We rent driverless carts to factories by the week or the season. They come back knocked and dusty, and go out again the next day.
We need a tape-guided cart that carries goods on its deck along production lines.

1. Carry 100 kg: a stack of 600 x 400 mm crates in the middle of the deck. Crates are often set down on one end first. The deck is to be no higher than 300 mm.
2. Stay within 1350 mm long, 600 mm wide and 650 mm high, and turn round on the spot in a 1500 mm aisle.
3. Weigh about 70 kg empty, so that two people can push it up a van ramp.
4. Follow the magnetic floor tape our customers have, 30 to 50 mm wide, and read their 125 kHz floor tags. Run both ways, loaded, at 35 m/min or more, on slopes up to 2 degrees.
5. Keep driving over dry, dusty floors with dips and humps of 10 mm.
6. Run 8 h on a charge, moving 60% of the time and loaded for half of that, with an average draw of 55 W at most. Our chargers give 24 V through a four-pole GX20 plug.
7. Stop for people, and stop when touched. ISO 3691-4 applies.
8. A stopped cart must be movable out of the aisle, even with a flat battery.
9. Our depot changes drive wheels, bumpers and batteries with hand tools, without taking the drive apart.
10. We expect 150 carts a year.

The maker should be a general machine builder with its own assembly hall, and with suppliers for castings, mouldings, machining, sheet metal, welding, coating, electronics and catalogue parts.

The designer's answer:

**What the floor asks of the drive**

1. **Pull.** I reckon with 80 kg empty, so 180 kg laden. Rolling at 3% takes 53 N, the 2 degree slope 62 N, and starting at 0.15 m/s² 27 N: 142 N together.

2. **Turning.** Two driven wheels on an axle under the middle let the cart spin about its own centre. The bumper corners lie 245 and 600 mm from it, so the circle is 1296 mm. A steered wheel at one end, with fixed wheels 100 mm from the other, loses. With the crates lengthwise, even the shortest body (600 crate, 240 tower, 80 of bumpers) would pivot 820 mm from its far end and sweep 1712 mm. Four swivel castors carry the load.

**Keeping the wheels pressed down**

3. **Sprung drive module.** With four castors and a rigid drive axle, a 10 mm dip would lift the drive wheels. So the drive slides 15 mm up and 20 mm down under four springs of 2.1 N/mm. Each is 100 mm free and 60 mm fitted: 84 N. With the module's own weight the tyres bear 490 N. In a 10 mm dip they keep 406 N, so 142 N needs a friction of 0.35. With humps under both ends as well, the drive has to drop 20 mm; 15 mm would leave the wheels hanging 5 mm above the floor. The tyres then keep 490 - 20 x 8.4 = 322 N, and 142 N needs a friction of 0.44.

4. **Ball bushes.** Traction acts 97 mm below the middle of the guides. At 203 N, plain bushes 70 mm long would see 70 N on average at each of eight ends. At a friction of 0.15 that is 84 N, a quarter of the spring force. Linear ball bushes on hardened 16 mm posts avoid this.

5. **Rocking.** The drive box hangs on two 12 mm pins and tilts 3 degrees each way, 20 mm between the wheels, so both stay loaded.

**Motors beside the axle**

6. **Torque.** Each 100 W, 24 V motor gives 0.32 N m. Through 30:1 at 80% this is about 7.6 N m at a 75 mm wheel radius, or 203 N for the pair. The wheels turn at 85 rpm for 40 m/min. A spin has 101 N x 0.38 m = 38 N m available; I estimate 27 N m needed, to be tested.

7. **Chain.** Motors in line with the wheels would fit the width limit, but make the body about 530 mm wide and send every knock into the gearheads. I set one motor ahead of the axle and one behind it, with 1:1 chains. Each axle has two 6204 bearings, 52 mm apart. At full spring rise a wheel bears 308 N, which puts 308 x 133 / 52 = 788 N on the outer bearing. Chain pull and traction at 15 N m peak torque bring this to about 1.7 kN, still light duty, and bend the axle at about 50 MPa. Should the laden cart stand on its drive wheels alone, each bears 883 N, and 883 x 133 / 52 = 2258 N comes from the wheel. With the same chain pull and traction that makes about 2.7 kN and 100 MPa before shocks, which the bearing and the 42CrMo4 axle still bear easily.

**A body that can be knocked and repaired**

8. **Frame and skin.** The frame is 30 x 30 x 2 S235 tube, with a welded skin of 1.5 mm DC01. Aluminium would be lighter, but steel corners can be beaten out, welded and recoated. Frame and skin weigh about 17 kg each, which hurts the mass target.

9. **Tower.** Crates would cover controls in the deck, and drive and batteries fill the space below it. A tower 240 mm long at the front takes screen, buttons and switchgear, and leaves 880 mm of deck. At about 530 mm high, its controls make the operator stoop.

10. **Deck.** A 5 mm aluminium plate lies flush at 245 mm. Its largest clear gap is 318 mm. A 981 N line load there gives 78 N m over a section modulus of 1667 mm³: 47 MPa. At the handle's recess it is 57 N m over 1160 mm³: 49 MPa, against a yield of about 160 MPa. Six screws free it for access to batteries, fuses and motor plugs.

**Seeing, touching, stopping**

11. **Detection.** Five ultrasonic heads look out at each end. An obstacle within 1.2 m slows the cart to 0.1 m/s; within 0.4 m the contactors and brakes drop. I estimate 0.25 m to stop from full speed.

12. **Bumpers.** A tape switch behind hollow rubber closes within 1.5 mm and leaves 14 mm of crush. I estimate an 11 mm stop from 0.1 m/s. At full speed the cart carries ½ x 180 x 0.667² = 40 J, which this rubber cannot take.

13. **Moving a stopped cart.** A held button behind the side door lifts the brakes with the motors cut. With a flat battery, two M8 screws under the deck plate lift the drive wheels 7 mm clear.

**Power and cables**

14. **Battery.** Two 12 V, 22 Ah lead-acid blocks hold 528 Wh, about 480 Wh at this rate. I estimate 45 W on average, so 360 Wh a shift.

15. **Cables.** Ducts run along both sides. The motor cables are clamped on the sprung carrier and again on the frame, with a slack loop between, so that the plugs see only the rocking, not the suspension travel. A rail below the electrical panel holds what rises to it.

**Making 150 a year**

- Tubes are sawn, and most are drilled; pads and ledges are laser-cut and tapped.
- Skin parts are laser-cut, and most are folded. The R30 corners are bent in steps, so they need no special tool.
- The drive's 10 mm plates are laser-cut from 6061-T6, then milled where bores and seats must line up.
- Axles, posts and housings are turned; journals and posts are ground.
- Bumper rubber is cut from an extruded profile; the sensor strips are milled from acetal.
- Motors, wheels, castors, chains, bearings, sensors and switchgear are bought.

**Assembly and service**

1. Press nuts into the sheets, weld the frame, lower the skin over it, weld, dress and coat.
2. Fit bumpers, sensors, castors, controls and ducts.
3. Build the drive module on the bench, lift it in from below and bolt it to two cross bearers.
4. Put the wired panel in through the hatch in the tower's back; tie the cables.
5. Strap in the batteries; fit door, tower cover and deck plate.

To change a drive wheel, raise the cart and take out one end screw. The wheel slides 29 mm outward through a gap in the frame, with 9.5 mm left to the skin, and drops out. Bumpers come off with four screws, a cable bush and a plug. The batteries lie under the deck plate, with one strap and their cables to undo.

**Check against the brief**

- Payload and deck: met, with the deck 245 mm high. Set down on one end first, 981 N can stand 20 mm outside the castors' contact: 20 N m against 785 x 0.4 = 314 N m, so the cart doesn't tip. If two diagonal castors on humps carry everything with the drive in a dip, each bears (1766 - 322) / 2 = 722 N at rest, or 74 kg. Castors for 75 kg would have next to nothing left for shocks, so these are rated for 100 kg each.
- Size: met, 1200 x 503 x 580 mm over door handle and stop button. Your limits leave 75 mm at each end for the scanners and 50 mm on each side for the contact edges. Turning circle: met, 1296 mm, and at most 1477 mm with both added out to your limits.
- Mass: missed. Frame 17, skin 17, deck plate 4, drive 17, batteries 12 and the rest 13 make about 80 kg. The skin must become aluminium, riveted on: 17 x 2.7 / 7.85 = 6 kg, so about 69 kg before scanners, but its dents are harder to mend. How it then holds the brackets, hinge lugs and bumper bars that are now welded to it has to be worked out. Van ramps steeper than about 8 degrees are missed too: the bumper, 27 mm up and 200 mm ahead of the castors' contact, strikes them first. Bumper and skirt must sit higher, to suit your steepest ramp: what is its angle? At 8 degrees, 80 kg takes 785 x (0.139 + 0.03) = 133 N to push, plus the gearheads' drag, which must be measured.
- Speed and slope: met, 40 m/min and 203 N against 142 N. Tape following and tag reading: to be tested.
- 10 mm dips and humps: the drop just reaches the 20 mm of a dip under the drive with humps under both ends. Nothing is left for tyre wear, so the posts must be longer and the lifting screws' nuts lower. The reverse would take 20 mm of rise against 15: the cart then stands on its drive wheels and rocks, with up to 1766 / 2 = 883 N on each, within their 200 kg. Grip on dust, this rocking, and the 75 mm castors on abrupt humps: to be tested. If it rocks too much, the rise must grow to 20 mm.
- 8 h and 55 W: 45 W by estimate before scanners, which must make do with the 10 W left: to be tested. A full 55 W would take 440 Wh, nearly all there is, and more than the 384 Wh of blocks aged to 80%: larger ones must then go in. Always moving and laden, it lasts about 5.5 h, or 4.9 h with 10 W of scanners.
- Charger: 24 V and a four-contact GX20 socket, to be tested with your plugs. They need male pins, and a bridge across two of them to keep the cart from driving off while it charges.
- ISO 3691-4: missed. Ultrasonic heads are not certified to detect people, and whatever they miss is hit at speed. The sides have no contact edge. This is the main open point: a certified safety scanner must go on each end and a contact edge along each side, with the scanners' fields worked out from measured stops. The cart can't be released without these; like the new skin, the higher bumper and the longer posts, they are still missing from the model that follows.
- Moving a stopped cart: met, though a flat battery means unloading the cart and taking off the deck plate, which can't be screwed on again until the lifting screws are back down. For 10 mm humps, back them out 8 mm more, which lifts the wheels 15 mm. The cart then has no brake, so chocks must go with it.
- Depot service: met.
- 150 a year: met by these processes, without moulds or casting tools.

design.py (build123d, millimetres) builds the pieces and their assembly, and ends with product, the parts list, where each made piece names the folder of its shop programs. Its other words: bodies: what moves as one, the first standing still; joins: how the copies of a body hold; joints: a tree, each at 0 in the pose drawn; stops: copies that meet at the end of a range; couples: gears, screws, belts and cables; rolls: how it runs on the floor; springs: their two ends; cables: drawn only; order: each copy with the way it comes from, and how far; show: about six seconds of the product at work; along: threaded on before the wire is fixed; carries: the load of its use; yearly: how many are made in a year; spec: the ratings, loads, sizes and flows of such a product; drives: what moves each axis; tools: tool points with their payload. Part 1 of 4:

FILE: design.py
"""Tape-guided load-carrying AGV, 100 kg: welded steel body with a control tower, on a sprung differential drive and four castors.

x points to the door side (the vehicle's left), -y is forward, z is up; the origin is on the floor under the drive axle.
"""

import math

from build123d import *


# Body
LENGTH, WIDTH, HEIGHT = 1120, 500, 550
SKIRT, DECK, CORNER = 25, 245, 30  # lower edge, deck height, radius of the upright corners
TOWER, TOWER_FLAT, SLOPE = 240, 60, 10  # tower length, its level top, fall of the console
SHEET, BEND = 1.5, 1.5  # body sheet and its inside bend radius
REAR_SEAM_X = 140  # the skin's two seams lie here in the rear wall, and under the tower's back in the right wall
END, SIDE = LENGTH / 2, WIDTH / 2
TOWER_Y = TOWER - END
FRONT_TOP = HEIGHT - (TOWER - TOWER_FLAT) * math.tan(math.radians(SLOPE))
POCKET_X, POCKET_Z, WINDOW_D = 133, 447, 21  # the two pockets, and the round opening between them
SPEAKER_POCKET, SPEAKER_DEPTH, SPEAKER_CUT, SPEAKER_PITCH = 82, 13, 70, 66
ISOLATOR_POCKET, ISOLATOR_DEPTH = 76, 34
GRILLE, GRILLE_PITCH, GRILLE_SLOT, GRILLE_SLOTS = 80, 8.3, 3, (42, 56, 70, 74, 74, 74, 70, 56, 42)
LAMP_Z, LAMP_H, LAMP_REACH, LENS_T = 171, 8, 60, 2
STRIP_L, STRIP_H, STRIP_T, STRIP_FOOT, STRIP_Z = 434, 45, 12, 3, 103  # sensor strip
STRIP_FLAT, STRIP_SLOPE, STRIP_SCREWS = 332, 15, (416, 30)
HEAD_PITCH, OUTER_HEAD_X, HEAD_D, HEAD_L, HEAD_OUT = 96, 183, 18, 65, 11  # ultrasonic heads, M18 x 1
BUMPER_L, BUMPER_H, BUMPER_Z, CARRIER_T, RUBBER_D, RUBBER_R = 490, 25, 39.5, 12, 28, 6
RUBBER_WALL, RUBBER_RIB, RUBBER_WEB, CAP_T, BUMPER_SCREWS = 2, 2.5, 1.5, 2, (-200, -70, 70, 200)
TAPE_SWITCH, SWITCH_BOSS, BUMPER_LEAD_X, PLUG_HOLE = (14, 4), (8, 6), 35, 12  # its lead leaves well clear of the castors, by holes that pass its M8 plug
CHARGE_AT, CHARGE_HOLE, CHARGE_FLAT = (90, 195), 20.4, 9.4  # charge socket in the rear panel
ANTENNA_X, ANTENNA_WINDOW = HEAD_PITCH / 2, (62, 33)  # behind the front strip, which radio passes
HATCH, HATCH_Z, COVER, COVER_T, COVER_SCREWS = (452, 262), 389, (492, 284), 2, (475, 117)  # in the tower's back

# Console: x across, and distance up the slope from the front edge
SCREEN_AT, SCREEN, SCREEN_CUT, SCREEN_PROUD = (0, 101), (128, 102), (119, 93), 7
BUTTONS_AT, STOP_AT, BUTTON_HOLE = ((-203, 56), (-203, 121)), (200, 122), 22.5  # 22.3 when coated, to IEC 60947-5-1
KEY_NOTCH = (3.4, 13)  # the same standard's recess that stops an operator turning: width, and reach from the centre
GAUGE_AT, GAUGE, GAUGE_CUT, GAUGE_LAMP_AT, GAUGE_LAMP_D = (197, 56), (62, 34), (58, 29), (26, 12), 4

# Deck plate, door and their handles
PLATE_W, PLATE_L, PLATE_T, PLATE_GAP, PLATE_SCREWS = 400, 660, 5, 1, (374, 317)
PLATE_Y = (TOWER_Y + END) / 2
DOOR_Y, DOOR_Z, DOOR_W, DOOR_H, DOOR_GAP = -428.5, 289, 181, 216, 2  # the opening
DOOR_FLANGE, HINGE_IN, HINGE_EDGE, HINGE_D, HINGE_WASHER, HINGE_PLAY, HINGE_LUG_T = 20, 10, 13, 6, 3, 1, 6
HANDLE, HANDLE_T, HANDLE_SCREWS, HANDLE_CUT, HANDLE_UP = (120, 74), 2.5, (108, 62), (99, 54), 24
BAIL, BAIL_ARM, BAIL_T, BAIL_PIVOT = (93, 49), 6, 10, 20
HINGE_X, HINGE_Y = SIDE - HINGE_IN, DOOR_Y + DOOR_W / 2 - DOOR_GAP - HINGE_EDGE
DOOR_SWING = 2 * math.degrees(math.atan((HINGE_EDGE + DOOR_GAP) / HINGE_IN))
CATCH_Y, CATCH_Z, CATCH_PITCH, CATCH_T = -495, 215, 35, 3

# Frame
TUBE, TUBE_WALL, TUBE_R = 30, 2, 3
CASTOR_X, CASTOR_Y, CASTOR_H, CASTOR_D, CASTOR_TRAIL, CASTOR_HOLES = 170, 430, 100, 75, 30, (51.5, 61.5)
CASTOR_PAD, CASTOR_PAD_T, PAD_T, LEDGE_T = (130, 240, 82), 8, 6, 6  # pad from x, to x, and its length
RAIL_X = SIDE - SHEET - TUBE / 2
SPAN = 2 * RAIL_X - TUBE
FRAME_L, WHEEL_ARCH, SILL_Z = 1050, 210, CASTOR_H + CASTOR_PAD_T + TUBE / 2  # the sills stop short of the wheels, which slide off between them
SILL_L = (FRAME_L - WHEEL_ARCH) / 2
RAIL_Z, BEARER_Z = DECK - SHEET - TUBE / 2, DECK - PLATE_T - TUBE / 2
RAIL_FROM = TOWER_Y - SHEET
FRAME_POSTS_Y = (RAIL_FROM + TUBE / 2, -(WHEEL_ARCH + TUBE) / 2, (WHEEL_ARCH + TUBE) / 2, 470)
RIM_TUBES = 2 * (FRAME_POSTS_Y[-1] - PLATE_Y)  # a cross tube carries the rim at each end of the deck plate
BATTERY_BEARER_Y, ACCESS_D = 210, 16
ANGLE, ANGLE_T, STRUT_T, STRUT_W = 25, 3, 3, 35
BUMPER_BAR_L = SPAN - 2 * STRUT_T
SENSOR_PAD, GUIDE_SCREWS, HUB_Y, HUB_SCREWS = (120, 70), 56, 470, 100
READER_PAD, READER_PAD_Y, READER_SCREWS, READER_Y, READER_Z, READER = (70, 66), -395, 40, -322, 52, (80, 80, 20)
BRACKET_T, BRACKET_W, GUIDE_Y, GUIDE_Z, GUIDE = 3, 80, 453, 48, (160, 17, 35)
BATTERY, BATTERY_Y, TRAY_Z, TRAY_T = (181, 77, 167), 320, 45, 2  # 12 V 22 Ah block
TRAY_W, TRAY_L, STRAP_W, STRAP_SCREWS, FOAM_W, FOAM_T, FOAM_SQUEEZED = 186, 159, 60, 180, 30, 10, 7
FUSE_X, FUSE_SCREWS = 142, 78
DUCT, DUCT_WALL, DUCT_Z, DUCT_OVER, RIVET_HOLE, RIVET_PITCH = 25, 1.2, 196, 14, 4.1, 14
FRONT_DUCT, REAR_DUCT = (FRAME_POSTS_Y[0] - DUCT_OVER, FRAME_POSTS_Y[2]), (FRAME_POSTS_Y[2], FRAME_POSTS_Y[3] + DUCT_OVER)  # from and to; they meet on a post
REAR_COVER = (250, 420)  # cables enter ahead of it and behind it

# Drive module
WHEEL_D, WHEEL_W, TRACK, TYRE_T = 150, 40, 380, 8
AXLE_Z = WHEEL_D / 2
BOX_X, BOX_Y, BOX_H, BOX_T, BELLY_T = 112, 144, 96, 10, 2  # inner half sizes, height, plates
BOX_OVER, BOX_SCREWS, BELLY_SCREWS, DOWEL_D, DOWEL_SLIP = 3, 72, 160, 5, 5.05
CHAIN_PITCH, CHAIN_LINKS, TEETH, SPROCKET_L, SPROCKET_T = 9.525, 38, 15, 25, 5.3  # ISO 606 06B-1
CENTRES = CHAIN_PITCH * (CHAIN_LINKS - TEETH) / 2
MOTOR, MOTOR_OFFSET, MOTOR_CIRCLE, MOTOR_BOSS, MOTOR_SHAFT, TENSION = 90, 18, 104, 34, 15, 2  # 90 mm gearhead face
GEARHEAD_L, MOTOR_L, BRAKE_L = 65, 65, 45
MOTOR_PITCH = MOTOR_CIRCLE / math.sqrt(2)
MOTOR_PLUGS = {"phases": (34, 7), "hall": (10, 5), "brake": (-28, 4)}  # x on the left motor, and the cable's diameter
CLAMP, CLAMP_SCREWS, CLAMP_GRIP = (92, 12, 12), 36, 0.2  # one half; what it takes off each cable's radius
CLAMP_Y, ANCHOR_Y, LOOP_Z = -183, -357, 95  # one clamp on the carrier and one on the frame; the slack hangs between them
CLAMP_WAYS = {"phases": 37, "hall": 8, "brake": -27}
BEARING_D, BEARING_OD, BEARING_W, BEARING_SPAN = 20, 47, 14, 52  # 6204, k6 on the axle and H7 in the housing
AXLE_FROM, AXLE_L, AXLE_COLLAR, SPROCKET_X = 50, 133, 25, 129
KEY, KEY_L, KEY_DEPTH, KEY_X = 6, 45, 3.5, 155.5  # DIN 6885
HOUSING_D, HOUSING_FLANGE, HOUSING_CIRCLE, HOUSING_FLOOR, HOUSING_LIP, HOUSING_PILOT = 58, 86, 72, 4, 41, 9
CIRCLIP_D, CIRCLIP_W, END_PLAY = 49.5, 1.85, 0.4  # DIN 472 groove
HUB_BOSS, HUB_L, HUB_RIM, HUB_HOLES, HUB_HOLE_D, HUB_CIRCLE = 36, 30, 6, 6, 24, 84
HUB_X = SPROCKET_X + SPROCKET_L
GUARD, GUARD_STAND, GUARD_SCREWS, GUARD_SLOT, GUARD_THREAD = (-142, 67), 35, (-92, 50), 42, 10  # from and to, along the side plate
ROCK, ROCK_Z, PIVOT_D, BUSH_D, BUSH_FLANGE = 3, 85, 12, 18, 3
SUPPORT, SUPPORT_Z, SUPPORT_WINDOW = (190, 386), 132, (124, 270)
LUG, LUG_SCREWS, LUG_DOWELS, LUG_BELOW = (60, 16), 22, 46, 16
LUG_Y = BOX_Y + BOX_T + BUSH_FLANGE + 0.3
ROCK_STOP_Z = ROCK_Z + round((SUPPORT_Z - ROCK_Z) * math.cos(math.radians(ROCK)) - SUPPORT[0] / 2 * math.sin(math.radians(ROCK)), 1)
POSTS, POST_D, POST_COLLAR, POST_SPIGOT, POST_HOLE, TRAVEL, DROP, MODULE_SCREWS = (140, 348), 16, 24, (14, 3), 18, 15, 20, 70  # the drive's travel up, and its drop
BALL_BUSH, BALL_FLANGE, BALL_CIRCLE = (28, 70), (37, 48, 6), 38  # LMK16LUU; its flange across flats, across corners, and thick
END_WASHER = (8.4, 30, 3)
# Two M8 draw screws hang in threads of the top plate, beyond the brakes' tails, with a flanged lock nut each just under the support plate's lowest place.
# Backed out 29 with the deck plate off, they lift the wheels 7 off the floor for towing; on the bench their nuts draw the free springs down.
DRAW_SCREWS, DRAW_L, DRAW_HOLE, DRAW_FREE = [(s * 78.5, s * 90) for s in (-1, 1)], 130, 10, 2
DRAW_NUT, DRAW_FLANGE = (8, 13, 7, 9.4), (17.9, 1.2)  # DIN 6926: thread, across flats, height of the hexagon and in all; its flange
TOP_Z = BEARER_Z - TUBE / 2 - BOX_T
SUPPORT_TOP = SUPPORT_Z + BOX_T
SPRING_D, SPRING_WIRE, SPRING_COILS, SPRING_FREE, SPRING_SEAT = 30, 2.5, 9, 100, (31, 2)
CLAMP_Z = SUPPORT_TOP + CLAMP[1]
SPRING_L = TOP_Z - SUPPORT_TOP + SPRING_SEAT[1]
POST_END_Z = SUPPORT_Z - BALL_BUSH[1] - DROP
DRAW_Z = SUPPORT_Z - DROP - DRAW_FREE

# Electrical panel; it faces the hatch, and places are (x, z) as seen from there
PANEL_Y, PANEL_W, PANEL_FROM, PANEL_TO, PANEL_LIP, PANEL_SHELF, PANEL_SCREWS = -455, 446, 262, 472, 15, 33, (428, 120)
PANEL_Z = (PANEL_FROM + PANEL_TO) / 2
PANEL_BRACKET_X, PANEL_BRACKET_H, PANEL_BRACKET_FOOT, PANEL_BRACKET_FLANGE = 200, 150, 18, 24
PANEL_HOLE, PANEL_WASHER = 7, (5.3, 10, 1)  # the holes are wide, for the welded brackets
RELEASE_AT = (-492, 350)  # y and z of the brake release, behind the door
DRIVERS_AT, DRIVER, DRIVER_SCREWS = ((21, 316), (140, 316)), (118, 76, 33), 110
RADIO_AT, SOUND_AT, MODULE, MODULE_PITCH = (10, 440), (10, 388), (76, 42, 24), 66
DIN_AT, DIN_L, DIN_SCREWS, DIN_H = ((-124, 412), (-124, 305)), 168, 138, 7.5  # EN 60715 top-hat rail 35 x 7.5
BOARD_AT, BOARD, BOARD_T, BOARD_STAND, BOARD_HOLES, PLUG_H = (137, 414), (140, 100), 1.6, 8, (65, 90), 7
BOARD_PLUGS = {  # middle of each keyed, latching socket on the board; only those on one bus, with like pins, take the same plug
    "rear": (-46.75, -42), "front": (-26, -42), "left driver": (13, -42), "right driver": (30, -42), "reader": (48, -42),
    "safety": (-42, 42), "screen": (-16, 42), "start": (16, 42), "supply": (50, 43), "radio": (59, 28), "sound": (59, -28),
}
# Switchgear on the rails: x, width, height, depth, rail, and its wire entries on the front (x, z from its middle)
CONTACTOR_ENTRIES = {"in": (-12, -20), "out 1": (12, 12), "out 2": (12, -4), "coil": (-12, 20)}
SWITCHGEAR = {
    "relay": (-183, 45, 99, 90, 0, {"front": (-3, -38), "rear": (-10, -24), "charge": (-17, -10), "coil 1": (8, -42), "coil 2": (15, -28), "brakes": (14, -8), "supply": (14, 36)}),
    "breaker": (-149, 18, 82, 72, 0, {"in": (0, -30), "out": (0, 12)}),
    "guard": (-129, 17.5, 90, 58, 0, {"in": (0, 26), "out": (0, 8), "minus": (0, -34)}),
    "converter": (-91, 52.5, 90, 54.5, 0, {"plus": (-4, 8), "minus": (-16, -34), "out 1": (16, 36), "out 2": (-12, 36)}),
    "brakes": (-53, 18, 90, 58, 0, {"in": (0, -8), "minus": (0, -20), "left": (-4, -36), "right": (-4, 10)}),
    "terminals": (-172, 60, 50, 48, 1, {f"{row} {k}": (10 * k - 25, z) for k in range(6) for row, z in (("upper", 13), ("lower", -13))}),
    "contactor 1": (-112, 45, 58, 62, 1, CONTACTOR_ENTRIES),
    "contactor 2": (-64, 45, 58, 62, 1, CONTACTOR_ENTRIES),
}
TOP_ENTRIES = {  # plugs on top of the switchgear: x from its middle, and depth
    "stop": ("relay", -17, 76), "inhibit": ("relay", -12, 42), "reset": ("relay", 2, 58), "board": ("relay", 13, 76),
    "feed": ("breaker", 0, 62), "gauge": ("converter", 0, 44), "release": ("brakes", 0, 46),
}

# Harness: what rises to the panel is tied to a rail below it, and what crosses the panel to the shelf on its upper edge
HARNESS_DEPTH, HARNESS_FROM, HARNESS_TO, HARNESS_LIP = 64, 216, 252, (396, 20)  # its face ahead of the panel's, its heights, its lip
HARNESS_LEG, HARNESS_RIVETS = (124, 20), (85, 115)
TIE, TIE_HEAD, TIE_ROOM, TIE_SLOT = (3.6, 1.2), (6.4, 6.2, 4.6), (13, 7), (2.5, 5)  # strap, head, the largest bundle, and the two slots beside it
TIE_Z, RAIL_TIES = 230, {"stops": -197, "minus": -174, "brakes": -62, "left": 59, "trunks": 100, "reader": 140, "right": 178}
BACK_TIE, LIP_TIE, BRACKET_TIE = (-38, 239), (-154, -14), (-530, 305)  # behind the rail (x, z), under its lip (x, depth), on the left bracket (y, z)
SHELF_TIES, SHELF_DEPTH = (-115, -20, 75), 20

CLEAR = {3: 3.4, 4: 4.5, 5: 5.5, 6: 6.6, 8: 9}  # ISO 273 clearance holes
PITCH = {3: 0.5, 4: 0.7, 5: 0.8, 6: 1, 8: 1.25}
CLINCH = {3: (4.2, 6.3, 1.5), 4: (5.4, 7.9, 2), 5: (6.4, 8.7, 2)}  # clinch nuts: hole, body, height
RUN_OUT = 2  # pitches of drilled hole under a blind thread
SUNK = 2.24  # ISO 10642 head, in diameters
LOW = (Align.CENTER, Align.CENTER, Align.MIN)
HIGH = (Align.CENTER, Align.CENTER, Align.MAX)
CUT = Mode.SUBTRACT

FRONT = Plane.XZ.offset(END)
CONSOLE = Plane((0, -END, FRONT_TOP), (1, 0, 0), (0, -math.sin(math.radians(SLOPE)), math.cos(math.radians(SLOPE))))
BACK = Plane((0, TOWER_Y, 0), (-1, 0, 0), (0, 1, 0))
PANEL = BACK.offset(PANEL_Y - TOWER_Y)
HARNESS = PANEL.offset(HARNESS_DEPTH)
AXLE = Plane((0, 0, AXLE_Z), (0, 1, 0), (1, 0, 0))


def grid(across, along, x=0, y=0):
    """The four corners of a rectangle about (x, y)."""
    return [(x + i * across / 2, y + j * along / 2) for j in (-1, 1) for i in (-1, 1)]


def pair(apart, x=0, y=0):
    return [(x - apart / 2, y), (x + apart / 2, y)]


def ring(diameter, count, start=0):
    return [(diameter / 2 * math.cos(a), diameter / 2 * math.sin(a)) for a in (math.radians(start + 360 * k / count) for k in range(count))]


def block(x0, x1, y0, y1, z0, z1, mode=Mode.ADD):
    with Locations(((x0 + x1) / 2, (y0 + y1) / 2, (z0 + z1) / 2)):
        Box(abs(x1 - x0), abs(y1 - y0), abs(z1 - z0), mode=mode)


def rounds(points, d, z0, z1, mode=Mode.ADD, plane=Plane.XY):
    """Cylinders square to a plane, from z0 to z1: bosses, or with CUT, holes."""
    with Locations(*[plane.location * Pos(x, y, (z0 + z1) / 2) for x, y in points]):
        Cylinder(d / 2, abs(z1 - z0), mode=mode)


def half_section(*points):
    """The outline (r, z) of a turned piece."""
    with BuildSketch(Plane.XZ) as section:
        with BuildLine():
            Polyline(*points, close=True)
        make_face()
    return section.sketch


def folded(plane, t, r, *points):
    """The section of a sheet that is folded along these centre-line points, with the inside radius r."""
    with BuildSketch(plane) as section:
        with BuildLine() as line:
            FilletPolyline(*points, radius=r + t / 2)
        trace(line.wire(), line_width=t)
    return section.sketch


def pan(w, h, depth, t=SHEET, r=BEND):
    """A folded pan, w x h inside: the floor lies under z = 0, and four walls rise to depth and close at the corners."""
    with BuildPart() as part:
        for plane, span, run in ((Plane.XZ, w, h), (Plane.YZ, h, w)):
            a = (span + t) / 2
            extrude(folded(plane, t, r, (-a, depth), (-a, -t / 2), (a, -t / 2), (a, depth)), run / 2 - r, both=True)
        for s in (-1, 1):
            block(s * w / 2, s * (w / 2 + t), 0.2 - h / 2, h / 2 - 0.2, r + t, depth)
            block(0.2 - w / 2, w / 2 - 0.2, s * h / 2, s * (h / 2 + t), r + t, depth)
    return part.part


def keyed_hole():
    """For a 22 mm operator."""
    with BuildSketch() as hole:
        Circle(BUTTON_HOLE / 2)
        Rectangle(*KEY_NOTCH, align=(Align.CENTER, Align.MIN))
    return hole.sketch


# ---------------------------------------------------------------- shell and tower

STRIP_DROP = math.tan(math.radians(STRIP_SLOPE))
STRIP_TOE = STRIP_FLAT / 2 + (STRIP_T - STRIP_FOOT) / STRIP_DROP
OUTER_HEAD_H = STRIP_T - (OUTER_HEAD_X - STRIP_FLAT / 2) * STRIP_DROP
HEADS = [(k * HEAD_PITCH, STRIP_T, 0) for k in (-1, 0, 1)] + [(s * OUTER_HEAD_X, OUTER_HEAD_H, s * STRIP_SLOPE) for s in (-1, 1)]  # x, height, lean
END_HOLES = (  # x, z and diameter of the holes in an end wall, seen from outside
    [(x - h * math.tan(math.radians(lean)), STRIP_Z, HEAD_D + 4) for x, h, lean in HEADS]
    + [(x, z, CLINCH[4][0]) for x, z in grid(*STRIP_SCREWS, 0, STRIP_Z)]
    + [(x, BUMPER_Z, CLEAR[6]) for x in BUMPER_SCREWS]  # wide, for the rear wall's seam
    + [(BUMPER_LEAD_X, BUMPER_Z, PLUG_HOLE + 2)]
)


def lamp_outline(height):
    """What a corner lamp takes up, about the centre of the corner's radius: a bar with round ends that turns the corner."""
    reach = LAMP_REACH - CORNER - LAMP_H / 2
    with BuildPart() as part:
        block(-reach, CORNER + 2, -reach, CORNER + 2, -height / 2, height / 2)
        rounds([(-reach, 0)], height, -CORNER - 2, 0, plane=Plane.XZ)
        rounds([(-reach, 0)], height, 0, CORNER + 2, plane=Plane.YZ)
    return part.part


CORNERS = [Pos(sx * (SIDE - CORNER), sy * (END - CORNER), LAMP_Z) * Rot(0, 0, a) for sx, sy, a in ((1, -1, 270), (-1, -1, 180), (-1, 1, 90), (1, 1, 0))]


def skin():
    """The wall all round the body, with its openings."""
    under = SHEET / math.cos(math.radians(SLOPE))
    crease = -END + (HEIGHT - SHEET - FRONT_TOP + under) / math.tan(math.radians(SLOPE))
    with BuildPart() as wall:
        with BuildSketch(Plane.XY.offset(SKIRT)):
            RectangleRounded(WIDTH, LENGTH, CORNER)
            RectangleRounded(WIDTH - 2 * SHEET, LENGTH - 2 * SHEET, CORNER - SHEET, mode=CUT)
        extrude(amount=HEIGHT)
        with BuildSketch(Plane.YZ):  # the L, seen from the side
            Polygon((-END - 1, 0), (END + 1, 0), (END + 1, DECK - SHEET), (TOWER_Y, DECK - SHEET), (TOWER_Y, HEIGHT - SHEET), (crease, HEIGHT - SHEET),
                    (-END + SHEET, FRONT_TOP - under + SHEET * math.tan(math.radians(SLOPE))), (-END, FRONT_TOP - under), (-END - 1, FRONT_TOP - under), align=None)
        extrude(amount=WIDTH, both=True, mode=Mode.INTERSECT)
        with BuildSketch(FRONT):
            for x, size in ((-POCKET_X, SPEAKER_POCKET), (POCKET_X, ISOLATOR_POCKET)):
                with Locations((x, POCKET_Z)):
                    Rectangle(size, size)
            with Locations((0, POCKET_Z)):
                Circle(WINDOW_D / 2)
            with Locations((ANTENNA_X, STRIP_Z)):
                RectangleRounded(*ANTENNA_WINDOW, 3)
            for x, z, d in END_HOLES:
                with Locations((x, z)):
                    Circle(d / 2)
        extrude(amount=-SHEET, mode=CUT)
        with BuildSketch(Plane.XZ.offset(-END)):  # the rear repeats the front
            for x, z, d in END_HOLES:
                with Locations((-x, z)):
                    Circle(d / 2)
        extrude(amount=SHEET, mode=CUT)
        with BuildSketch(Plane.YZ.offset(SIDE)):
            with Locations((DOOR_Y, DOOR_Z)):
                RectangleRounded(DOOR_W, DOOR_H, 1)
        extrude(amount=-SHEET, mode=CUT)
        with Locations(*CORNERS):
            add(lamp_outline(LAMP_H + 0.4), mode=CUT)
    return wall.part


def rear_share(mode):
    """What lies between the skin's two seams."""
    with BuildSketch() as share:
        Polygon((-WIDTH, TOWER_Y), (0, TOWER_Y), (REAR_SEAM_X, 0), (REAR_SEAM_X, LENGTH), (-WIDTH, LENGTH), align=None)
    with BuildPart() as part:
        add(skin())
        extrude(share.sketch, HEIGHT, mode=mode)
    return part.part


def make_shell():
    """The tower's right wall, the front, the left side and its rear corner, from one blank."""
    return rear_share(CUT)


def make_rear_panel():
    """The rear wall and the right side of the deck."""
    with BuildPart() as panel:
        add(rear_share(Mode.INTERSECT))
        with BuildSketch(Plane.XZ.offset(-END)):
            with Locations(CHARGE_AT):  # the flat stops the socket turning
                Circle(CHARGE_HOLE / 2)
                with Locations((0, CHARGE_FLAT)):
                    Rectangle(CHARGE_HOLE, CHARGE_HOLE, align=(Align.CENTER, Align.MIN), mode=CUT)
        extrude(amount=SHEET, mode=CUT)
    return panel.part


COVER_HOLES = [(x, HATCH_Z + k * COVER_SCREWS[1]) for k in (-1, 0, 1) for x, _ in pair(COVER_SCREWS[0])]


def make_tower_back():
    """Its outer face is z = 0 and y is the height above the floor; the electrical panel goes in through its hatch."""
    with BuildPart() as back:
        with BuildSketch():
            with Locations((0, (HEIGHT + DECK) / 2 - SHEET)):
                Rectangle(WIDTH - 2 * SHEET, HEIGHT - DECK)
            with Locations((0, HATCH_Z)):
                RectangleRounded(*HATCH, 3, mode=CUT)
            with Locations(*COVER_HOLES):
                Circle(CLINCH[4][0] / 2, mode=CUT)
        extrude(amount=-SHEET)
    return back.part


def make_tower_cover():
    """Closes the hatch; y is the height above the floor."""
    with BuildPart() as cover:
        with BuildSketch():
            with Locations((0, HATCH_Z)):
                RectangleRounded(*COVER, 5)
            with Locations(*COVER_HOLES):
                Circle(CLEAR[5] / 2, mode=CUT)  # wide, for the coat and the pull of the welds
        extrude(amount=COVER_T)
    return cover.part


def make_console():
    """In the plane of its slope, from the front edge."""
    run = (TOWER - TOWER_FLAT) / math.cos(math.radians(SLOPE)) - SHEET / 2 * math.tan(math.radians(SLOPE / 2))
    flat = TOWER_FLAT - SHEET / 2 * math.tan(math.radians(SLOPE / 2))
    with BuildPart() as console:
        tail = (run + flat * math.cos(math.radians(SLOPE)), -SHEET / 2 - flat * math.sin(math.radians(SLOPE)))
        extrude(folded(Plane.YZ, SHEET, BEND, (0, -SHEET / 2), (run, -SHEET / 2), tail), SIDE, both=True)
        fillet([e for e in console.edges().filter_by(Axis.Z) if abs(e.center().Y) < 0.01], CORNER)
        with BuildSketch():
            with Locations(SCREEN_AT):
                Rectangle(*SCREEN_CUT)
            with Locations(GAUGE_AT):
                Rectangle(*GAUGE_CUT)
            with Locations(*BUTTONS_AT, STOP_AT):
                add(keyed_hole())
        extrude(amount=-SHEET, mode=CUT)
    return console.part


def make_deck_rim():
    """About the middle of the deck."""
    with BuildPart() as rim:
        with BuildSketch() as outline:
            Rectangle(WIDTH, END - TOWER_Y)
            fillet(outline.vertices().group_by(Axis.Y)[-1], CORNER)
            RectangleRounded(PLATE_W + 2 * PLATE_GAP, PLATE_L + 2 * PLATE_GAP, 5 + PLATE_GAP, mode=CUT)
        extrude(amount=-SHEET)
    return rim.part


def make_speaker_pocket():
    with BuildPart() as pocket:
        add(pan(SPEAKER_POCKET, SPEAKER_POCKET, SPEAKER_DEPTH - SHEET))
        rounds([(0, 0)], SPEAKER_CUT, -SHEET, 0, CUT)
        rounds(grid(SPEAKER_PITCH, SPEAKER_PITCH), CLINCH[3][0], -SHEET, 0, CUT)
    return pocket.part


def make_isolator_pocket():
    with BuildPart() as pocket:
        add(pan(ISOLATOR_POCKET, ISOLATOR_POCKET, ISOLATOR_DEPTH - SHEET))
        extrude(keyed_hole(), -SHEET, mode=CUT)
    return pocket.part


def make_grille():
    with BuildPart() as grille:
        with BuildSketch():
            RectangleRounded(GRILLE, GRILLE, 2)
            for k, length in enumerate(GRILLE_SLOTS):
                with Locations((0, (k - len(GRILLE_SLOTS) // 2) * GRILLE_PITCH)):
                    SlotOverall(length, GRILLE_SLOT, mode=CUT)
            with Locations(*grid(SPEAKER_PITCH, SPEAKER_PITCH)):
                Circle(CLEAR[3] / 2, mode=CUT)
        extrude(amount=SHEET)
    return grille.part


def make_blanking_disc():
    """Closes the round opening from behind."""
    with BuildPart() as disc:
        Cylinder(WINDOW_D / 2 + 8, LENS_T, align=HIGH)
    return disc.part


def make_antenna_plate():
    """Bonded across the shell's window, to carry the antenna."""
    with BuildPart() as plate:
        with BuildSketch():
            RectangleRounded(ANTENNA_WINDOW[0] + 6, ANTENNA_WINDOW[1] + 16, 3)
        extrude(amount=LENS_T)
    return plate.part


def make_lamp_lens():
    """About the centre of the corner's radius."""
    mid = CORNER - SHEET + LENS_T / 2
    with BuildPart() as lens:
        extrude(folded(Plane.XY, LENS_T, CORNER - SHEET, (mid, -LAMP_REACH), (mid, mid), (-LAMP_REACH, mid)), LAMP_H, both=True)
        add(lamp_outline(LAMP_H), mode=Mode.INTERSECT)
    return lens.part


def make_sensor_strip():
    with BuildPart() as strip:
        with BuildSketch():
            RectangleRounded(STRIP_L, STRIP_H, 3)
        extrude(amount=STRIP_T)
        with BuildSketch(Plane.XZ):  # the ends slope, so that the outer heads look outward
            Polygon((STRIP_FLAT / 2, STRIP_T), (STRIP_TOE, STRIP_FOOT), (STRIP_L, STRIP_FOOT), (STRIP_L, STRIP_T), align=None)
            mirror(about=Plane.YZ)
        extrude(amount=STRIP_H, both=True, mode=CUT)
        with Locations(*[Pos(x, 0, h) * Rot(0, lean, 0) for x, h, lean in HEADS]):
            Cylinder(HEAD_D / 2, 4 * STRIP_T, mode=CUT)
        rounds(grid(*STRIP_SCREWS), CLEAR[5], 0, STRIP_T, CUT)  # wide, to let the acetal grow
    return strip.part


def make_bumper_carrier():
    with BuildPart() as carrier:
        Box(BUMPER_L, BUMPER_H, CARRIER_T, align=LOW)
        rounds([(x, 0) for x in BUMPER_SCREWS], 5, 0, CARRIER_T, CUT)
        rounds([(BUMPER_LEAD_X, 0)], PLUG_HOLE, 0, CARRIER_T, CUT)
    return carrier.part


def bumper_chambers():
    """One on each side of the rib."""
    floor = TAPE_SWITCH[1] + RUBBER_WEB
    with BuildSketch() as chambers:
        with Locations((RUBBER_RIB / 2, floor)):
            Rectangle((BUMPER_H - RUBBER_RIB) / 2 - RUBBER_WALL, RUBBER_D - RUBBER_WALL - floor, align=(Align.MIN, Align.MIN))
        *corners, nose = chambers.vertices().sort_by(Axis((0, 0, 0), (1, 1, 0)))
        fillet(corners, 1)
        fillet(nose, RUBBER_R - RUBBER_WALL)
        mirror(about=Plane.YZ)
    return chambers.sketch


def bumper_section(hollow=True):
    """Across the bumper: x is its height, y its depth."""
    with BuildSketch() as section:
        Rectangle(BUMPER_H, RUBBER_D, align=(Align.CENTER, Align.MIN))
        fillet(section.vertices().group_by(Axis.Y)[-1], RUBBER_R)
        if hollow:  # the rib presses the switch on the carrier within 1.5 of stroke, then folds with the walls for 14 more
            add(bumper_chambers(), mode=CUT)
            Rectangle(TAPE_SWITCH[0] + 1, TAPE_SWITCH[1], align=(Align.CENTER, Align.MIN), mode=CUT)
    return section.sketch


def make_bumper_rubber():
    with BuildPart() as rubber:
        extrude(Plane.YZ * bumper_section(), BUMPER_L / 2 - CAP_T, both=True)
    return rubber.part


def make_bumper_cap():
    with BuildPart() as cap:
        extrude(bumper_section(hollow=False), CAP_T / 2, both=True)
    return cap.part


# ---------------------------------------------------------------- deck plate and door

PLATE_HOLES = [(s * PLATE_SCREWS[0] / 2, k * PLATE_SCREWS[1]) for k in (-1, 0, 1) for s in (-1, 1)]
HANDLE_SEAT = (HANDLE[0] + 1, HANDLE[1] + 1, 5.5)


def make_deck_plate():
    with BuildPart() as plate:
        with BuildSketch():
            RectangleRounded(PLATE_W, PLATE_L, 5)
            RectangleRounded(*HANDLE_CUT, 3, mode=CUT)
        extrude(amount=-PLATE_T)
        with BuildSketch():  # the handle lies flush
            RectangleRounded(*HANDLE_SEAT)
        extrude(amount=-HANDLE_T, mode=CUT)
        rounds(grid(*HANDLE_SCREWS), CLEAR[4], -PLATE_T, 0, CUT)
        with Locations(*PLATE_HOLES):
            CounterSinkHole(CLEAR[6] / 2, 6 * SUNK / 2, counter_sink_angle=90)
    return plate.part


DOOR_LEAF = (DOOR_W - 2 * DOOR_GAP, DOOR_H - 2 * DOOR_GAP)


def make_door():
    """Its face lies on z = 0; the flanges above and below take the hinge pins."""
    w, h = DOOR_LEAF[0] / 2, (DOOR_LEAF[1] - SHEET) / 2
    with BuildPart() as door:
        extrude(folded(Plane.YZ, SHEET, BEND, (-h, -DOOR_FLANGE), (-h, -SHEET / 2), (h, -SHEET / 2), (h, -DOOR_FLANGE)), w, both=True)
        fillet(door.edges().filter_by(Axis.Y).group_by(Axis.Z)[0], 5)
        with BuildSketch():
            with Locations((0, HANDLE_UP)):
                RectangleRounded(*HANDLE_CUT, 3)
        extrude(amount=-SHEET, mode=CUT)
        rounds(grid(*HANDLE_SCREWS, 0, HANDLE_UP), CLEAR[4], -SHEET, 0, CUT)
        rounds([(w - HINGE_EDGE, -HINGE_IN)], HINGE_D + 0.3, -DOOR_H, DOOR_H, CUT, Plane.XZ)
    return door.part


def make_hinge_lug():
    """About the hinge's axis; its end butts on the frame post or the tower's back, which take the push on an open door."""
    reach = RAIL_FROM - HINGE_Y
    with BuildPart() as lug:
        with BuildSketch() as outline:
            with Locations((HINGE_IN - SHEET, reach)):
                Rectangle(20, reach + 12, align=(Align.MAX, Align.MAX))
            fillet(outline.vertices().group_by(Axis.Y)[0].sort_by(Axis.X)[0], 8)
            Circle((HINGE_D + 0.3) / 2, mode=CUT)
        extrude(amount=HINGE_LUG_T)
    return lug.part


HINGE_GRIP = SHEET + HINGE_WASHER + HINGE_LUG_T + HINGE_PLAY + 0.6  # with room for the coat


def make_hinge_pin():
    """The groove takes a DIN 6799 clip 5."""
    r, end = HINGE_D / 2, -HINGE_GRIP - 3.5
    with BuildPart() as pin:
        revolve(half_section((0, 2), (4, 2), (4.5, 1.5), (4.5, 0), (r, 0), (r, -HINGE_GRIP), (2.5, -HINGE_GRIP), (2.5, -HINGE_GRIP - 1), (r, -HINGE_GRIP - 1), (r, end + 0.5), (r - 0.5, end), (0, end)), Axis.Z)
    return pin.part


CATCH_X = SIDE - SHEET - 7.5


def make_catch_bracket():
    """A shelf in the corner ahead of the door, about the catch's screws."""
    jamb, wall, front = DOOR_Y - DOOR_W / 2 - CATCH_Y, SIDE - SHEET - CATCH_X, SHEET - END - CATCH_Y
    with BuildPart() as bracket:
        with BuildSketch() as outline:
            Polygon((wall - 2 * CORNER, front), (wall, front), (wall, jamb), (wall - 1.5, jamb), (wall - 1.5, 25), (-10, 25), (-10, jamb), (wall - 2 * CORNER, front + 10), align=None)
            fillet(outline.vertices().group_by(Axis.Y)[0].sort_by(Axis.X)[-1], CORNER - SHEET)
            with Locations(*[(0, y) for y, _ in pair(CATCH_PITCH)]):
                Circle(1.5, mode=CUT)
        extrude(amount=-CATCH_T)
    return bracket.part


# ---------------------------------------------------------------- frame


def tube(length):
    """Square tube along x."""
    with BuildPart() as part:
        with BuildSketch(Plane.YZ):
            RectangleRounded(TUBE, TUBE, TUBE_R)
            RectangleRounded(TUBE - 2 * TUBE_WALL, TUBE - 2 * TUBE_WALL, TUBE_R - TUBE_WALL, mode=CUT)
        extrude(amount=length / 2, both=True)
    return part.part


DECK_RAIL_L, FRAME_POST_L = FRAME_L / 2 - RAIL_FROM, RAIL_Z - SILL_Z - TUBE
POST_RIVETS = [(DUCT_Z - (RAIL_Z + SILL_Z) / 2, y) for y, _ in pair(RIVET_PITCH)]
VENT_D = 4


def make_sill():
    return tube(SILL_L)


HARNESS_HOLES = [PANEL_Y + HARNESS_DEPTH + along - RAIL_FROM - DECK_RAIL_L / 2 for along in HARNESS_RIVETS]


def make_deck_rail():
    with BuildPart() as rail:
        add(tube(DECK_RAIL_L))
        rounds([(x, 0) for x in HARNESS_HOLES], RIVET_HOLE, 0, TUBE, CUT)  # vents, and the holes for the harness rail's rivets
    return rail.part


def make_cross_tube():
    with BuildPart() as cross:
        add(tube(SPAN))
        rounds([(0, 0)], VENT_D, 0, TUBE, CUT)
    return cross.part


def make_frame_post():
    with BuildPart() as post:
        add(tube(FRAME_POST_L))
        rounds(POST_RIVETS, RIVET_HOLE, 0, TUBE, CUT)  # vents, and the holes for the cable ducts' rivets
    return post.part


def make_module_bearer():
    with BuildPart() as bearer:
        add(tube(SPAN))
        rounds(pair(MODULE_SCREWS), ACCESS_D, 0, TUBE, CUT)  # the screws' heads go through the upper wall
        rounds(pair(MODULE_SCREWS), CLEAR[8], -TUBE, 0, CUT)
    return bearer.part


def make_fuse_pad():
    with BuildPart() as pad:
        with BuildSketch():
            RectangleRounded(FUSE_SCREWS + 16, TUBE - 2 * TUBE_R, 3)
        extrude(amount=PAD_T)
        rounds(pair(FUSE_SCREWS), 4, 0, PAD_T, CUT)
    return pad.part


def make_bumper_strut():
    """Leads a knock from the bumper bar into a sill; x and y are the vehicle's y and z at the front."""
    toe, tip, low, high = SHEET + 1 - END, -FRAME_L / 2, SILL_Z - TUBE / 2, SILL_Z + TUBE / 2 - TUBE_R
    with BuildPart() as strut:
        with BuildSketch():
            Polygon((toe, SKIRT), (toe + STRUT_W, SKIRT), (tip + STRUT_W, low), (tip + STRUT_W, high), (tip, high), (toe, SKIRT + 2 * ANGLE), align=None)
        extrude(amount=STRUT_T / 2, both=True)
    return strut.part


def make_castor_pad():
    """About the swivel's axis."""
    with BuildPart() as pad:
        with BuildSketch():
            with Locations(((CASTOR_PAD[0] + CASTOR_PAD[1]) / 2 - CASTOR_X, 0)):
                RectangleRounded(CASTOR_PAD[1] - CASTOR_PAD[0], CASTOR_PAD[2], 6)
            with Locations(*grid(*CASTOR_HOLES)):
                Circle(4, mode=CUT)
        extrude(amount=CASTOR_PAD_T)
    return pad.part


LEDGE_BACK, LEDGE_OUT = PLATE_SCREWS[1] - PLATE_Y - POSTS[1] / 2 - TUBE / 2, FRAME_POSTS_Y[-1] - TUBE / 2 - PLATE_Y - PLATE_SCREWS[1]


def make_deck_ledge():
    """About the line of its screws; +y points out from under the deck plate."""
    with BuildPart() as ledge:
        block(-SPAN / 2, SPAN / 2, -LEDGE_BACK, LEDGE_OUT, -LEDGE_T, 0)
        rounds(pair(PLATE_SCREWS[0]), 6, -LEDGE_T, 0, CUT)
    return ledge.part


def make_deck_tab():
    with BuildPart() as tab:
        with BuildSketch() as outline:
            with Locations(((SPAN - PLATE_SCREWS[0]) / 2, 0)):
                Rectangle(45, 60, align=(Align.MAX, Align.CENTER))
            fillet(outline.vertices().group_by(Axis.X)[0], 8)
            Circle(3, mode=CUT)
        extrude(amount=-LEDGE_T)
    return tab.part


def make_bumper_bar():
    """Angle behind the skirt; its heel is the x axis."""
    with BuildPart() as bar:
        block(-BUMPER_BAR_L / 2, BUMPER_BAR_L / 2, 0, ANGLE, 0, ANGLE)
        block(-BUMPER_BAR_L, BUMPER_BAR_L, ANGLE_T, ANGLE, ANGLE_T, ANGLE, CUT)
        rounds([(x, BUMPER_Z - SKIRT) for x in BUMPER_SCREWS], CLEAR[5], -ANGLE_T, 0, CUT, Plane.XZ)
        rounds([(BUMPER_LEAD_X, BUMPER_Z - SKIRT)], PLUG_HOLE, -ANGLE_T, 0, CUT, Plane.XZ)
    return bar.part


def make_sensor_pad():
    """Under the middle of a castor tube; -y points to the near end of the vehicle."""
    with BuildPart() as pad:
        with BuildSketch():
            with Locations((0, TUBE / 2 - SENSOR_PAD[1] / 2)):
                RectangleRounded(*SENSOR_PAD, 6)
            with Locations(*pair(GUIDE_SCREWS)):
                Circle(2.5, mode=CUT)
            with Locations(*pair(HUB_SCREWS, 0, CASTOR_Y - HUB_Y)):
                Circle(CLEAR[5] / 2, mode=CUT)
        extrude(amount=-PAD_T)
    return pad.part


def make_reader_pad():
    """About the screws of the reader's bracket; the frame's cable clamp stands on its free end."""
    with BuildPart() as pad:
        with Locations((0, TUBE / 2 - CASTOR_Y - READER_PAD_Y)):
            Box(*READER_PAD, PAD_T, align=(Align.CENTER, Align.MIN, Align.MIN))
        rounds(pair(READER_SCREWS), 5, 0, PAD_T, CUT)
        rounds(pair(CLAMP_SCREWS, 0, ANCHOR_Y - READER_PAD_Y), 4, 0, PAD_T, CUT)
    return pad.part


TRAY_TOP = SILL_Z + TUBE / 2 + TRAY_T


def make_battery_tray():
    """Hangs between two tubes; about the middle of its floor's underside."""
    a, top, t = (TRAY_L + TRAY_T) / 2, TRAY_TOP - TRAY_Z - TRAY_T / 2, TRAY_T
    reach, b = BATTERY_Y - BATTERY_BEARER_Y + 2, (TRAY_W + t) / 2
    with BuildPart() as tray:
        extrude(folded(Plane.YZ, t, t, (-reach, top), (-a, top), (-a, t / 2), (a, t / 2), (a, top), (reach, top)), TRAY_W / 2 - 2 * t, both=True)
        extrude(folded(Plane.XZ, t, t, (-b, 25), (-b, t / 2), (b, t / 2), (b, 25)), TRAY_L / 2 - 3 * t, both=True)
        rounds([(0, s * STRAP_SCREWS / 2) for s in (-1, 1)], CLINCH[5][0], top - t, top + t, CUT)
    return tray.part


BATTERY_Z = TRAY_Z + TRAY_T
STRAP_H = BATTERY_Z + BATTERY[2] + FOAM_SQUEEZED - TRAY_TOP


def make_battery_strap():
    """Its feet stand on z = 0."""
    a, top, t = (TRAY_L + TRAY_T) / 2, STRAP_H + TRAY_T / 2, TRAY_T
    toe = STRAP_SCREWS / 2 + 9
    with BuildPart() as strap:
        extrude(folded(Plane.YZ, t, t, (-toe, t / 2), (-a, t / 2), (-a, top), (a, top), (a, t / 2), (toe, t / 2)), STRAP_W / 2, both=True)
        rounds([(0, s * STRAP_SCREWS / 2) for s in (-1, 1)], CLEAR[5], 0, t, CUT)
    return strap.part


GUIDE_TOP = SILL_Z - TUBE / 2 - PAD_T


def make_guide_bracket():
    """Hangs from z = 0; the slots set the guide bar's height."""
    t, y = BRACKET_T, CASTOR_Y - GUIDE_Y + BRACKET_T / 2
    with BuildPart() as bracket:
        extrude(folded(Plane.YZ, t, t, (13, -t / 2), (y, -t / 2), (y, GUIDE_Z - 14 - GUIDE_TOP)), BRACKET_W / 2, both=True)
        rounds(pair(GUIDE_SCREWS), CLEAR[5], -t, 0, CUT)
        with BuildSketch(Plane.XZ.offset(-y)):
            with Locations(*pair(GUIDE_SCREWS, 0, GUIDE_Z - GUIDE_TOP)):
                SlotCenterToCenter(10, CLEAR[5], rotation=90)
        extrude(amount=t, both=True, mode=CUT)
    return bracket.part


READER_TOP, READER_WEB = SILL_Z - TUBE / 2, 25
ANCHOR_Z = READER_TOP + PAD_T + CLAMP[1]


def make_reader_bracket():
    t, web, foot = BRACKET_T, READER_WEB, READER_Z - READER_TOP + BRACKET_T / 2
    with BuildPart() as bracket:
        extrude(folded(Plane.YZ, t, t, (-14, -t / 2), (web, -t / 2), (web, foot), (READER_Y - READER_PAD_Y + 14, foot)), READER_PAD[0] / 2, both=True)
        rounds(pair(READER_SCREWS), CLEAR[5], -t, 0, CUT)
        rounds(pair(READER_SCREWS, 0, READER_Y - READER_PAD_Y), CLEAR[5], foot - t, foot + t, CUT)
    return bracket.part


# ---------------------------------------------------------------- drive module

BOX_EDGE = BOX_Y + BOX_T / 2
MOTOR_HOLES = grid(MOTOR_PITCH, MOTOR_PITCH, MOTOR_OFFSET - CENTRES)
HOUSING_HOLES = ring(HOUSING_CIRCLE, 4, 45)


def make_side_plate():
    """About the axle: its inner face is z = 0, the motor lies at -x."""
    with BuildPart() as plate:
        with BuildSketch():
            RectangleRounded(2 * (BOX_Y + BOX_T + BOX_OVER), BOX_H, 4)
            Circle(HOUSING_D / 2, mode=CUT)
            with Locations((-CENTRES, 0)):  # the motor slides, to tension the chain
                SlotCenterToCenter(2 * TENSION, MOTOR_BOSS + 1, mode=CUT)
            with Locations(*MOTOR_HOLES):
                SlotCenterToCenter(2 * TENSION, CLEAR[6], mode=CUT)
            with Locations((100, 0)):
                RectangleRounded(70, 60, 12, mode=CUT)
        extrude(amount=BOX_T)
        rounds(HOUSING_HOLES, 6, 0, BOX_T, CUT)
        rounds([(x, BOX_T / 2) for x in GUARD_SCREWS], 5, -BOX_H / 2, GUARD_THREAD - BOX_H / 2, CUT, Plane.XZ)
        rounds(grid(2 * BOX_EDGE, BOX_SCREWS), CLEAR[5], 0, BOX_T, CUT)
        rounds(pair(2 * BOX_EDGE), DOWEL_D, 0, BOX_T, CUT)
    return plate.part


END_PLATE = (AXLE_Z - BOX_H / 2 - ROCK_Z, ROCK_STOP_Z - ROCK_Z)
END_WINDOWS, END_WINDOW = pair(112, 0, AXLE_Z + 2 - ROCK_Z), (64, 56)
TAPPED_DEEP, BELLY_THREAD, DOWEL_DEEP, HEAD_BELOW = 14, 10, 9, 0.2


def make_end_plate():
    """About the rocking axis; its upper edge is the rocking stop."""
    with BuildPart() as plate:
        block(-BOX_X, BOX_X, *END_PLATE, 0, BOX_T)
        with BuildSketch():
            Circle(BUSH_D / 2)
            with Locations(*END_WINDOWS):
                RectangleRounded(*END_WINDOW, 10)
        extrude(amount=BOX_T, mode=CUT)
        for s in (-1, 1):
            rounds([(AXLE_Z - ROCK_Z + y, BOX_T / 2) for y, _ in pair(BOX_SCREWS)], 5, s * BOX_X, s * (BOX_X - TAPPED_DEEP), CUT, Plane.YZ)
            rounds([(AXLE_Z - ROCK_Z, BOX_T / 2)], DOWEL_D, s * BOX_X, s * (BOX_X - DOWEL_DEEP), CUT, Plane.YZ)
        rounds(pair(BELLY_SCREWS, 0, BOX_T / 2), 4, -END_PLATE[0], -END_PLATE[0] - BELLY_THREAD, CUT, Plane.XZ)
    return plate.part


def make_belly_plate():
    """It reaches out under both chains."""
    with BuildPart() as plate:
        with BuildSketch():
            RectangleRounded(2 * (BOX_X + BOX_T + GUARD_STAND + SHEET), 2 * (BOX_Y + BOX_T + BOX_OVER), 4)
            with Locations(*grid(BELLY_SCREWS, 2 * BOX_EDGE)):
                Circle(CLEAR[4] / 2, mode=CUT)
        extrude(amount=-BELLY_T)
    return plate.part


HOUSING_FROM = AXLE_FROM - HOUSING_FLOOR - BOX_X
CIRCLIP_AT = AXLE_FROM + BEARING_SPAN + BEARING_W + END_PLAY - BOX_X


def make_bearing_housing():
    """The flange's seat is z = 0; both bearings lie in one bore."""
    r, bore, flange, floor = HOUSING_D / 2, BEARING_OD / 2, HOUSING_FLANGE / 2, HOUSING_FROM + HOUSING_FLOOR
    pilot = r - 0.02
    with BuildPart() as housing:
        revolve(half_section(
            (HOUSING_LIP / 2, HOUSING_FROM), (r - 1, HOUSING_FROM), (r, HOUSING_FROM + 1), (r, -BOX_T), (flange - 0.5, -BOX_T), (flange, 0.5 - BOX_T), (flange, -0.5), (flange - 0.5, 0),
            (pilot, 0), (pilot, HOUSING_PILOT - 1), (pilot - 1, HOUSING_PILOT), (bore + 0.8, HOUSING_PILOT), (bore, HOUSING_PILOT - 0.8),
            (bore, CIRCLIP_AT + CIRCLIP_W), (CIRCLIP_D / 2, CIRCLIP_AT + CIRCLIP_W), (CIRCLIP_D / 2, CIRCLIP_AT), (bore, CIRCLIP_AT), (bore, floor), (HOUSING_LIP / 2, floor)), Axis.Z)
        rounds(HOUSING_HOLES, CLEAR[6], -BOX_T, 0, CUT)
    return housing.part


JOURNAL, SLIP, AXLE_THREAD = BEARING_D + 0.01, BEARING_D - 0.03, 20

def make_axle():
    """From its inner end, which keeps the centre hole."""
    j, s, c, outer = JOURNAL / 2, SLIP / 2, AXLE_COLLAR / 2, BEARING_SPAN + BEARING_W
    with BuildPart() as axle:
        revolve(half_section((0, 2.6), (1.5, 0), (j - 0.8, 0), (j, 0.8), (j, BEARING_W), (c, BEARING_W), (c, BEARING_SPAN), (j, BEARING_SPAN), (j, outer), (s, outer + 0.5),
                             (s, AXLE_L - 0.8), (s - 0.8, AXLE_L), (4, AXLE_L), (4, AXLE_L - AXLE_THREAD), (0, AXLE_L - AXLE_THREAD)), Axis.Z)
        with BuildSketch(Plane.YZ.offset(BEARING_D / 2 - KEY_DEPTH)):
            with Locations((0, KEY_X - AXLE_FROM)):
                SlotOverall(KEY_L, KEY, rotation=90)
        extrude(amount=KEY, mode=CUT)
    return axle.part


SPACER_L = SPROCKET_X - AXLE_FROM - BEARING_SPAN - BEARING_W


def make_axle_spacer():
    bore, r = BEARING_D / 2 + 0.1, 13.5
    with BuildPart() as spacer:
        revolve(half_section((bore, 0), (r, 0), (r, SPACER_L - 0.5), (r - 0.5, SPACER_L), (bore + 0.5, SPACER_L), (bore, SPACER_L - 0.5)), Axis.Z)
    return spacer.part


RIM_D, HUB_FROM = WHEEL_D - 2 * TYRE_T, HUB_X - TRACK / 2
KEYWAY_TOP = BEARING_D / 2 + 2.8


def make_wheel_hub():
    """The bought wheel's core, about the middle of the tread; the cup opens outward."""
    bore, rim, w, web = BEARING_D / 2, RIM_D / 2, WHEEL_W / 2, HUB_FROM + HUB_L
    with BuildPart() as hub:
        revolve(half_section((bore, HUB_FROM + 0.8), (bore + 0.8, HUB_FROM), (HUB_BOSS / 2 - 0.5, HUB_FROM), (HUB_BOSS / 2, HUB_FROM + 0.5), (HUB_BOSS / 2, -w), (rim, -w), (rim, w),
                             (rim - HUB_RIM + 1, w), (rim - HUB_RIM, w - 1), (rim - HUB_RIM, web + 2), (rim - HUB_RIM - 2, web), (bore, web)), Axis.Z)
        rounds(ring(HUB_CIRCLE, HUB_HOLES), HUB_HOLE_D, -w, w, CUT)
        block(0, KEYWAY_TOP, -KEY / 2, KEY / 2, HUB_FROM, web, CUT)
    return hub.part


def make_tyre():
    """Crowned by 1 degree each way."""
    r, w = WHEEL_D / 2, WHEEL_W / 2
    edge = r - w * math.tan(math.radians(1))
    with BuildPart() as tyre:
        revolve(half_section((RIM_D / 2, -w), (edge, -w), (r, 0), (edge, w), (RIM_D / 2, w)), Axis.Z)
        fillet([e for e in tyre.edges().filter_by(GeomType.CIRCLE) if abs(e.radius - edge) < 0.01], 3)
    return tyre.part


def make_chain_guard():
    """Placed like the side plate: a roof on that plate's upper edge, two ends, and an apron whose slot lifts off the wheel's boss."""
    roof, apron, low, run = (BOX_H + SHEET) / 2, BOX_T + GUARD_STAND + SHEET / 2, 1 - BOX_H / 2, GUARD[1] - GUARD[0]
    left, right = GUARD[0] - SHEET / 2, GUARD[1] + SHEET / 2
    with BuildPart() as guard:
        extrude(folded(Plane.YZ.offset(GUARD[0] + BEND), SHEET, BEND, (roof, -2), (roof, apron), (low, apron)), run - 2 * BEND, dir=(1, 0, 0))
        extrude(folded(Plane.XZ.offset(-low), SHEET, BEND, (left, BOX_T + 2), (left, apron), (right, apron), (right, BOX_T + 2)), BOX_H / 2 - BEND - low, dir=(0, 1, 0))
        with BuildSketch(Plane.XY.offset(apron)):
            with Locations((0, -BOX_H / 2)):
                SlotCenterToCenter(BOX_H, GUARD_SLOT, rotation=90)
        extrude(amount=SHEET, both=True, mode=CUT)
        rounds([(x, BOX_T / 2) for x in GUARD_SCREWS], CLEAR[5], -BOX_H, 0, CUT, Plane.XZ)
    return guard.part


LUG_MID = LUG_Y + LUG[1] / 2


def module_plate():
    with BuildSketch() as outline:
        RectangleRounded(*SUPPORT, 15)
        RectangleRounded(*SUPPORT_WINDOW, 20, mode=CUT)
    return outline.sketch


BALL_SCREWS = [(x + a, y + b) for x, y in grid(*POSTS) for a, b in ring(BALL_CIRCLE, 4, 45)]


def make_support_plate():
    """The ball bushes hang under it, and are screwed tight once they have found their posts."""
    with BuildPart() as plate:
        extrude(module_plate(), BOX_T)
        rounds(grid(*POSTS), POST_HOLE, 0, BOX_T, CUT)
        rounds(grid(*POSTS), SPRING_SEAT[0], BOX_T - SPRING_SEAT[1], BOX_T, CUT)
        rounds(BALL_SCREWS, 4, 0, BOX_T, CUT)
        rounds(DRAW_SCREWS, DRAW_HOLE, 0, BOX_T, CUT)
        rounds(grid(LUG_SCREWS, 2 * LUG_MID), CLEAR[6], 0, BOX_T, CUT)
        rounds(grid(LUG_DOWELS, 2 * LUG_MID), DOWEL_SLIP, 0, BOX_T, CUT)
        rounds(pair(CLAMP_SCREWS, 0, CLAMP_Y), 4, 0, BOX_T, CUT)
    return plate.part


def make_cable_clamp():
    """One of two like halves that take the pull off the motor cables' plugs; they meet on y = 0."""
    length, high, thick = CLAMP
    with BuildPart() as clamp:
        with BuildSketch():
            Rectangle(length, high, align=(Align.CENTER, Align.MAX))
            for name, x in CLAMP_WAYS.items():
                with Locations(*pair(2 * x, 0, CLAMP_GRIP)):
                    Circle(MOTOR_PLUGS[name][1] / 2, mode=CUT)
        extrude(amount=thick / 2, both=True)
        rounds(pair(CLAMP_SCREWS), CLEAR[4], 0, high, CUT, Plane.XZ)
    return clamp.part


def make_top_plate():
    with BuildPart() as plate:
        extrude(module_plate(), BOX_T)
        rounds(grid(*POSTS), POST_SPIGOT[0], 0, POST_SPIGOT[1] + 0.5, CUT)
        with Locations(*[(x, y, BOX_T) for x, y in grid(*POSTS)]):
            CounterSinkHole(CLEAR[8] / 2, 8 * SUNK / 2 + HEAD_BELOW, counter_sink_angle=90)
        rounds(grid(MODULE_SCREWS, POSTS[1]), 8, 0, BOX_T, CUT)
        rounds(DRAW_SCREWS, 8, 0, BOX_T, CUT)
    return plate.part


LUG_TOP = SUPPORT_Z - ROCK_Z
LUG_OUTLINE = ((-LUG[0] / 2, LUG_TOP), (-LUG[0] / 2, LUG_TOP - 22), (-LUG_BELOW, -LUG_BELOW), (LUG_BELOW, -LUG_BELOW), (LUG[0] / 2, LUG_TOP - 22), (LUG[0] / 2, LUG_TOP))


def make_pivot_lug():
    """About the rocking axis."""
    with BuildPart() as lug:
        with BuildSketch() as outline:
            Polygon(*LUG_OUTLINE, align=None)
            fillet(outline.vertices().group_by(Axis.Y)[0], 10)
            Circle(PIVOT_D / 2, mode=CUT)
        extrude(amount=LUG[1])
        rounds(pair(LUG_SCREWS, 0, LUG[1] / 2), 6, -LUG_TOP, TAPPED_DEEP - LUG_TOP, CUT, Plane.XZ)
        rounds(pair(LUG_DOWELS, 0, LUG[1] / 2), DOWEL_D, -LUG_TOP, DOWEL_DEEP - LUG_TOP, CUT, Plane.XZ)
    return lug.part


PIVOT_GRIP = LUG_Y + LUG[1] - BOX_Y + 0.6


def make_pivot_pin():
    """The groove takes a DIN 6799 clip 10."""
    r, g = PIVOT_D / 2 - 0.02, -PIVOT_GRIP
    with BuildPart() as pin:
        revolve(half_section((0, 4), (8.5, 4), (9, 3.5), (9, 0), (r, 0), (r, g), (5, g), (5, g - 1.25), (r, g - 1.25), (r, g - 3), (r - 0.7, g - 3.7), (0, g - 3.7)), Axis.Z)
    return pin.part


POST_SHOULDER, POST_END, POST_ROOT, POST_THREAD = TRAVEL - SPRING_L, POST_END_Z - TOP_Z, 0.7, 18
POST_RUN = POST_D - 0.01  # h6


def make_post():
    """Hangs from z = 0. The collar guides the spring and ends the rise; a washer on the lower end ends the drop."""
    r, c, spigot, top = POST_RUN / 2, POST_COLLAR / 2, POST_SPIGOT[0] / 2 - 0.02, POST_SPIGOT[1]
    with BuildPart() as post:
        revolve(half_section((0, top - POST_THREAD), (4, top - POST_THREAD), (4, top), (spigot - 0.5, top), (spigot, top - 0.5), (spigot, 0), (c, 0), (c, POST_SHOULDER + 1), (c - 1, POST_SHOULDER),
                             (r + POST_ROOT, POST_SHOULDER), (r, POST_SHOULDER - POST_ROOT), (r, POST_END + 1), (r - 1, POST_END), (4, POST_END), (4, POST_END + POST_THREAD), (0, POST_END + POST_THREAD)), Axis.Z)
    return post.part


def make_spring():
    return washer(SPRING_D - 2 * SPRING_WIRE, SPRING_D, SPRING_L)


# ---------------------------------------------------------------- electrical panel

BOARD_SCREWS = [(i * BOARD_HOLES[0], j * BOARD_HOLES[1] / 2) for j in (-1, 1) for i in (-1, 0, 1)]
PANEL_STANDOFFS = [(BOARD_AT[0] + x, BOARD_AT[1] + z) for x, z in BOARD_SCREWS]
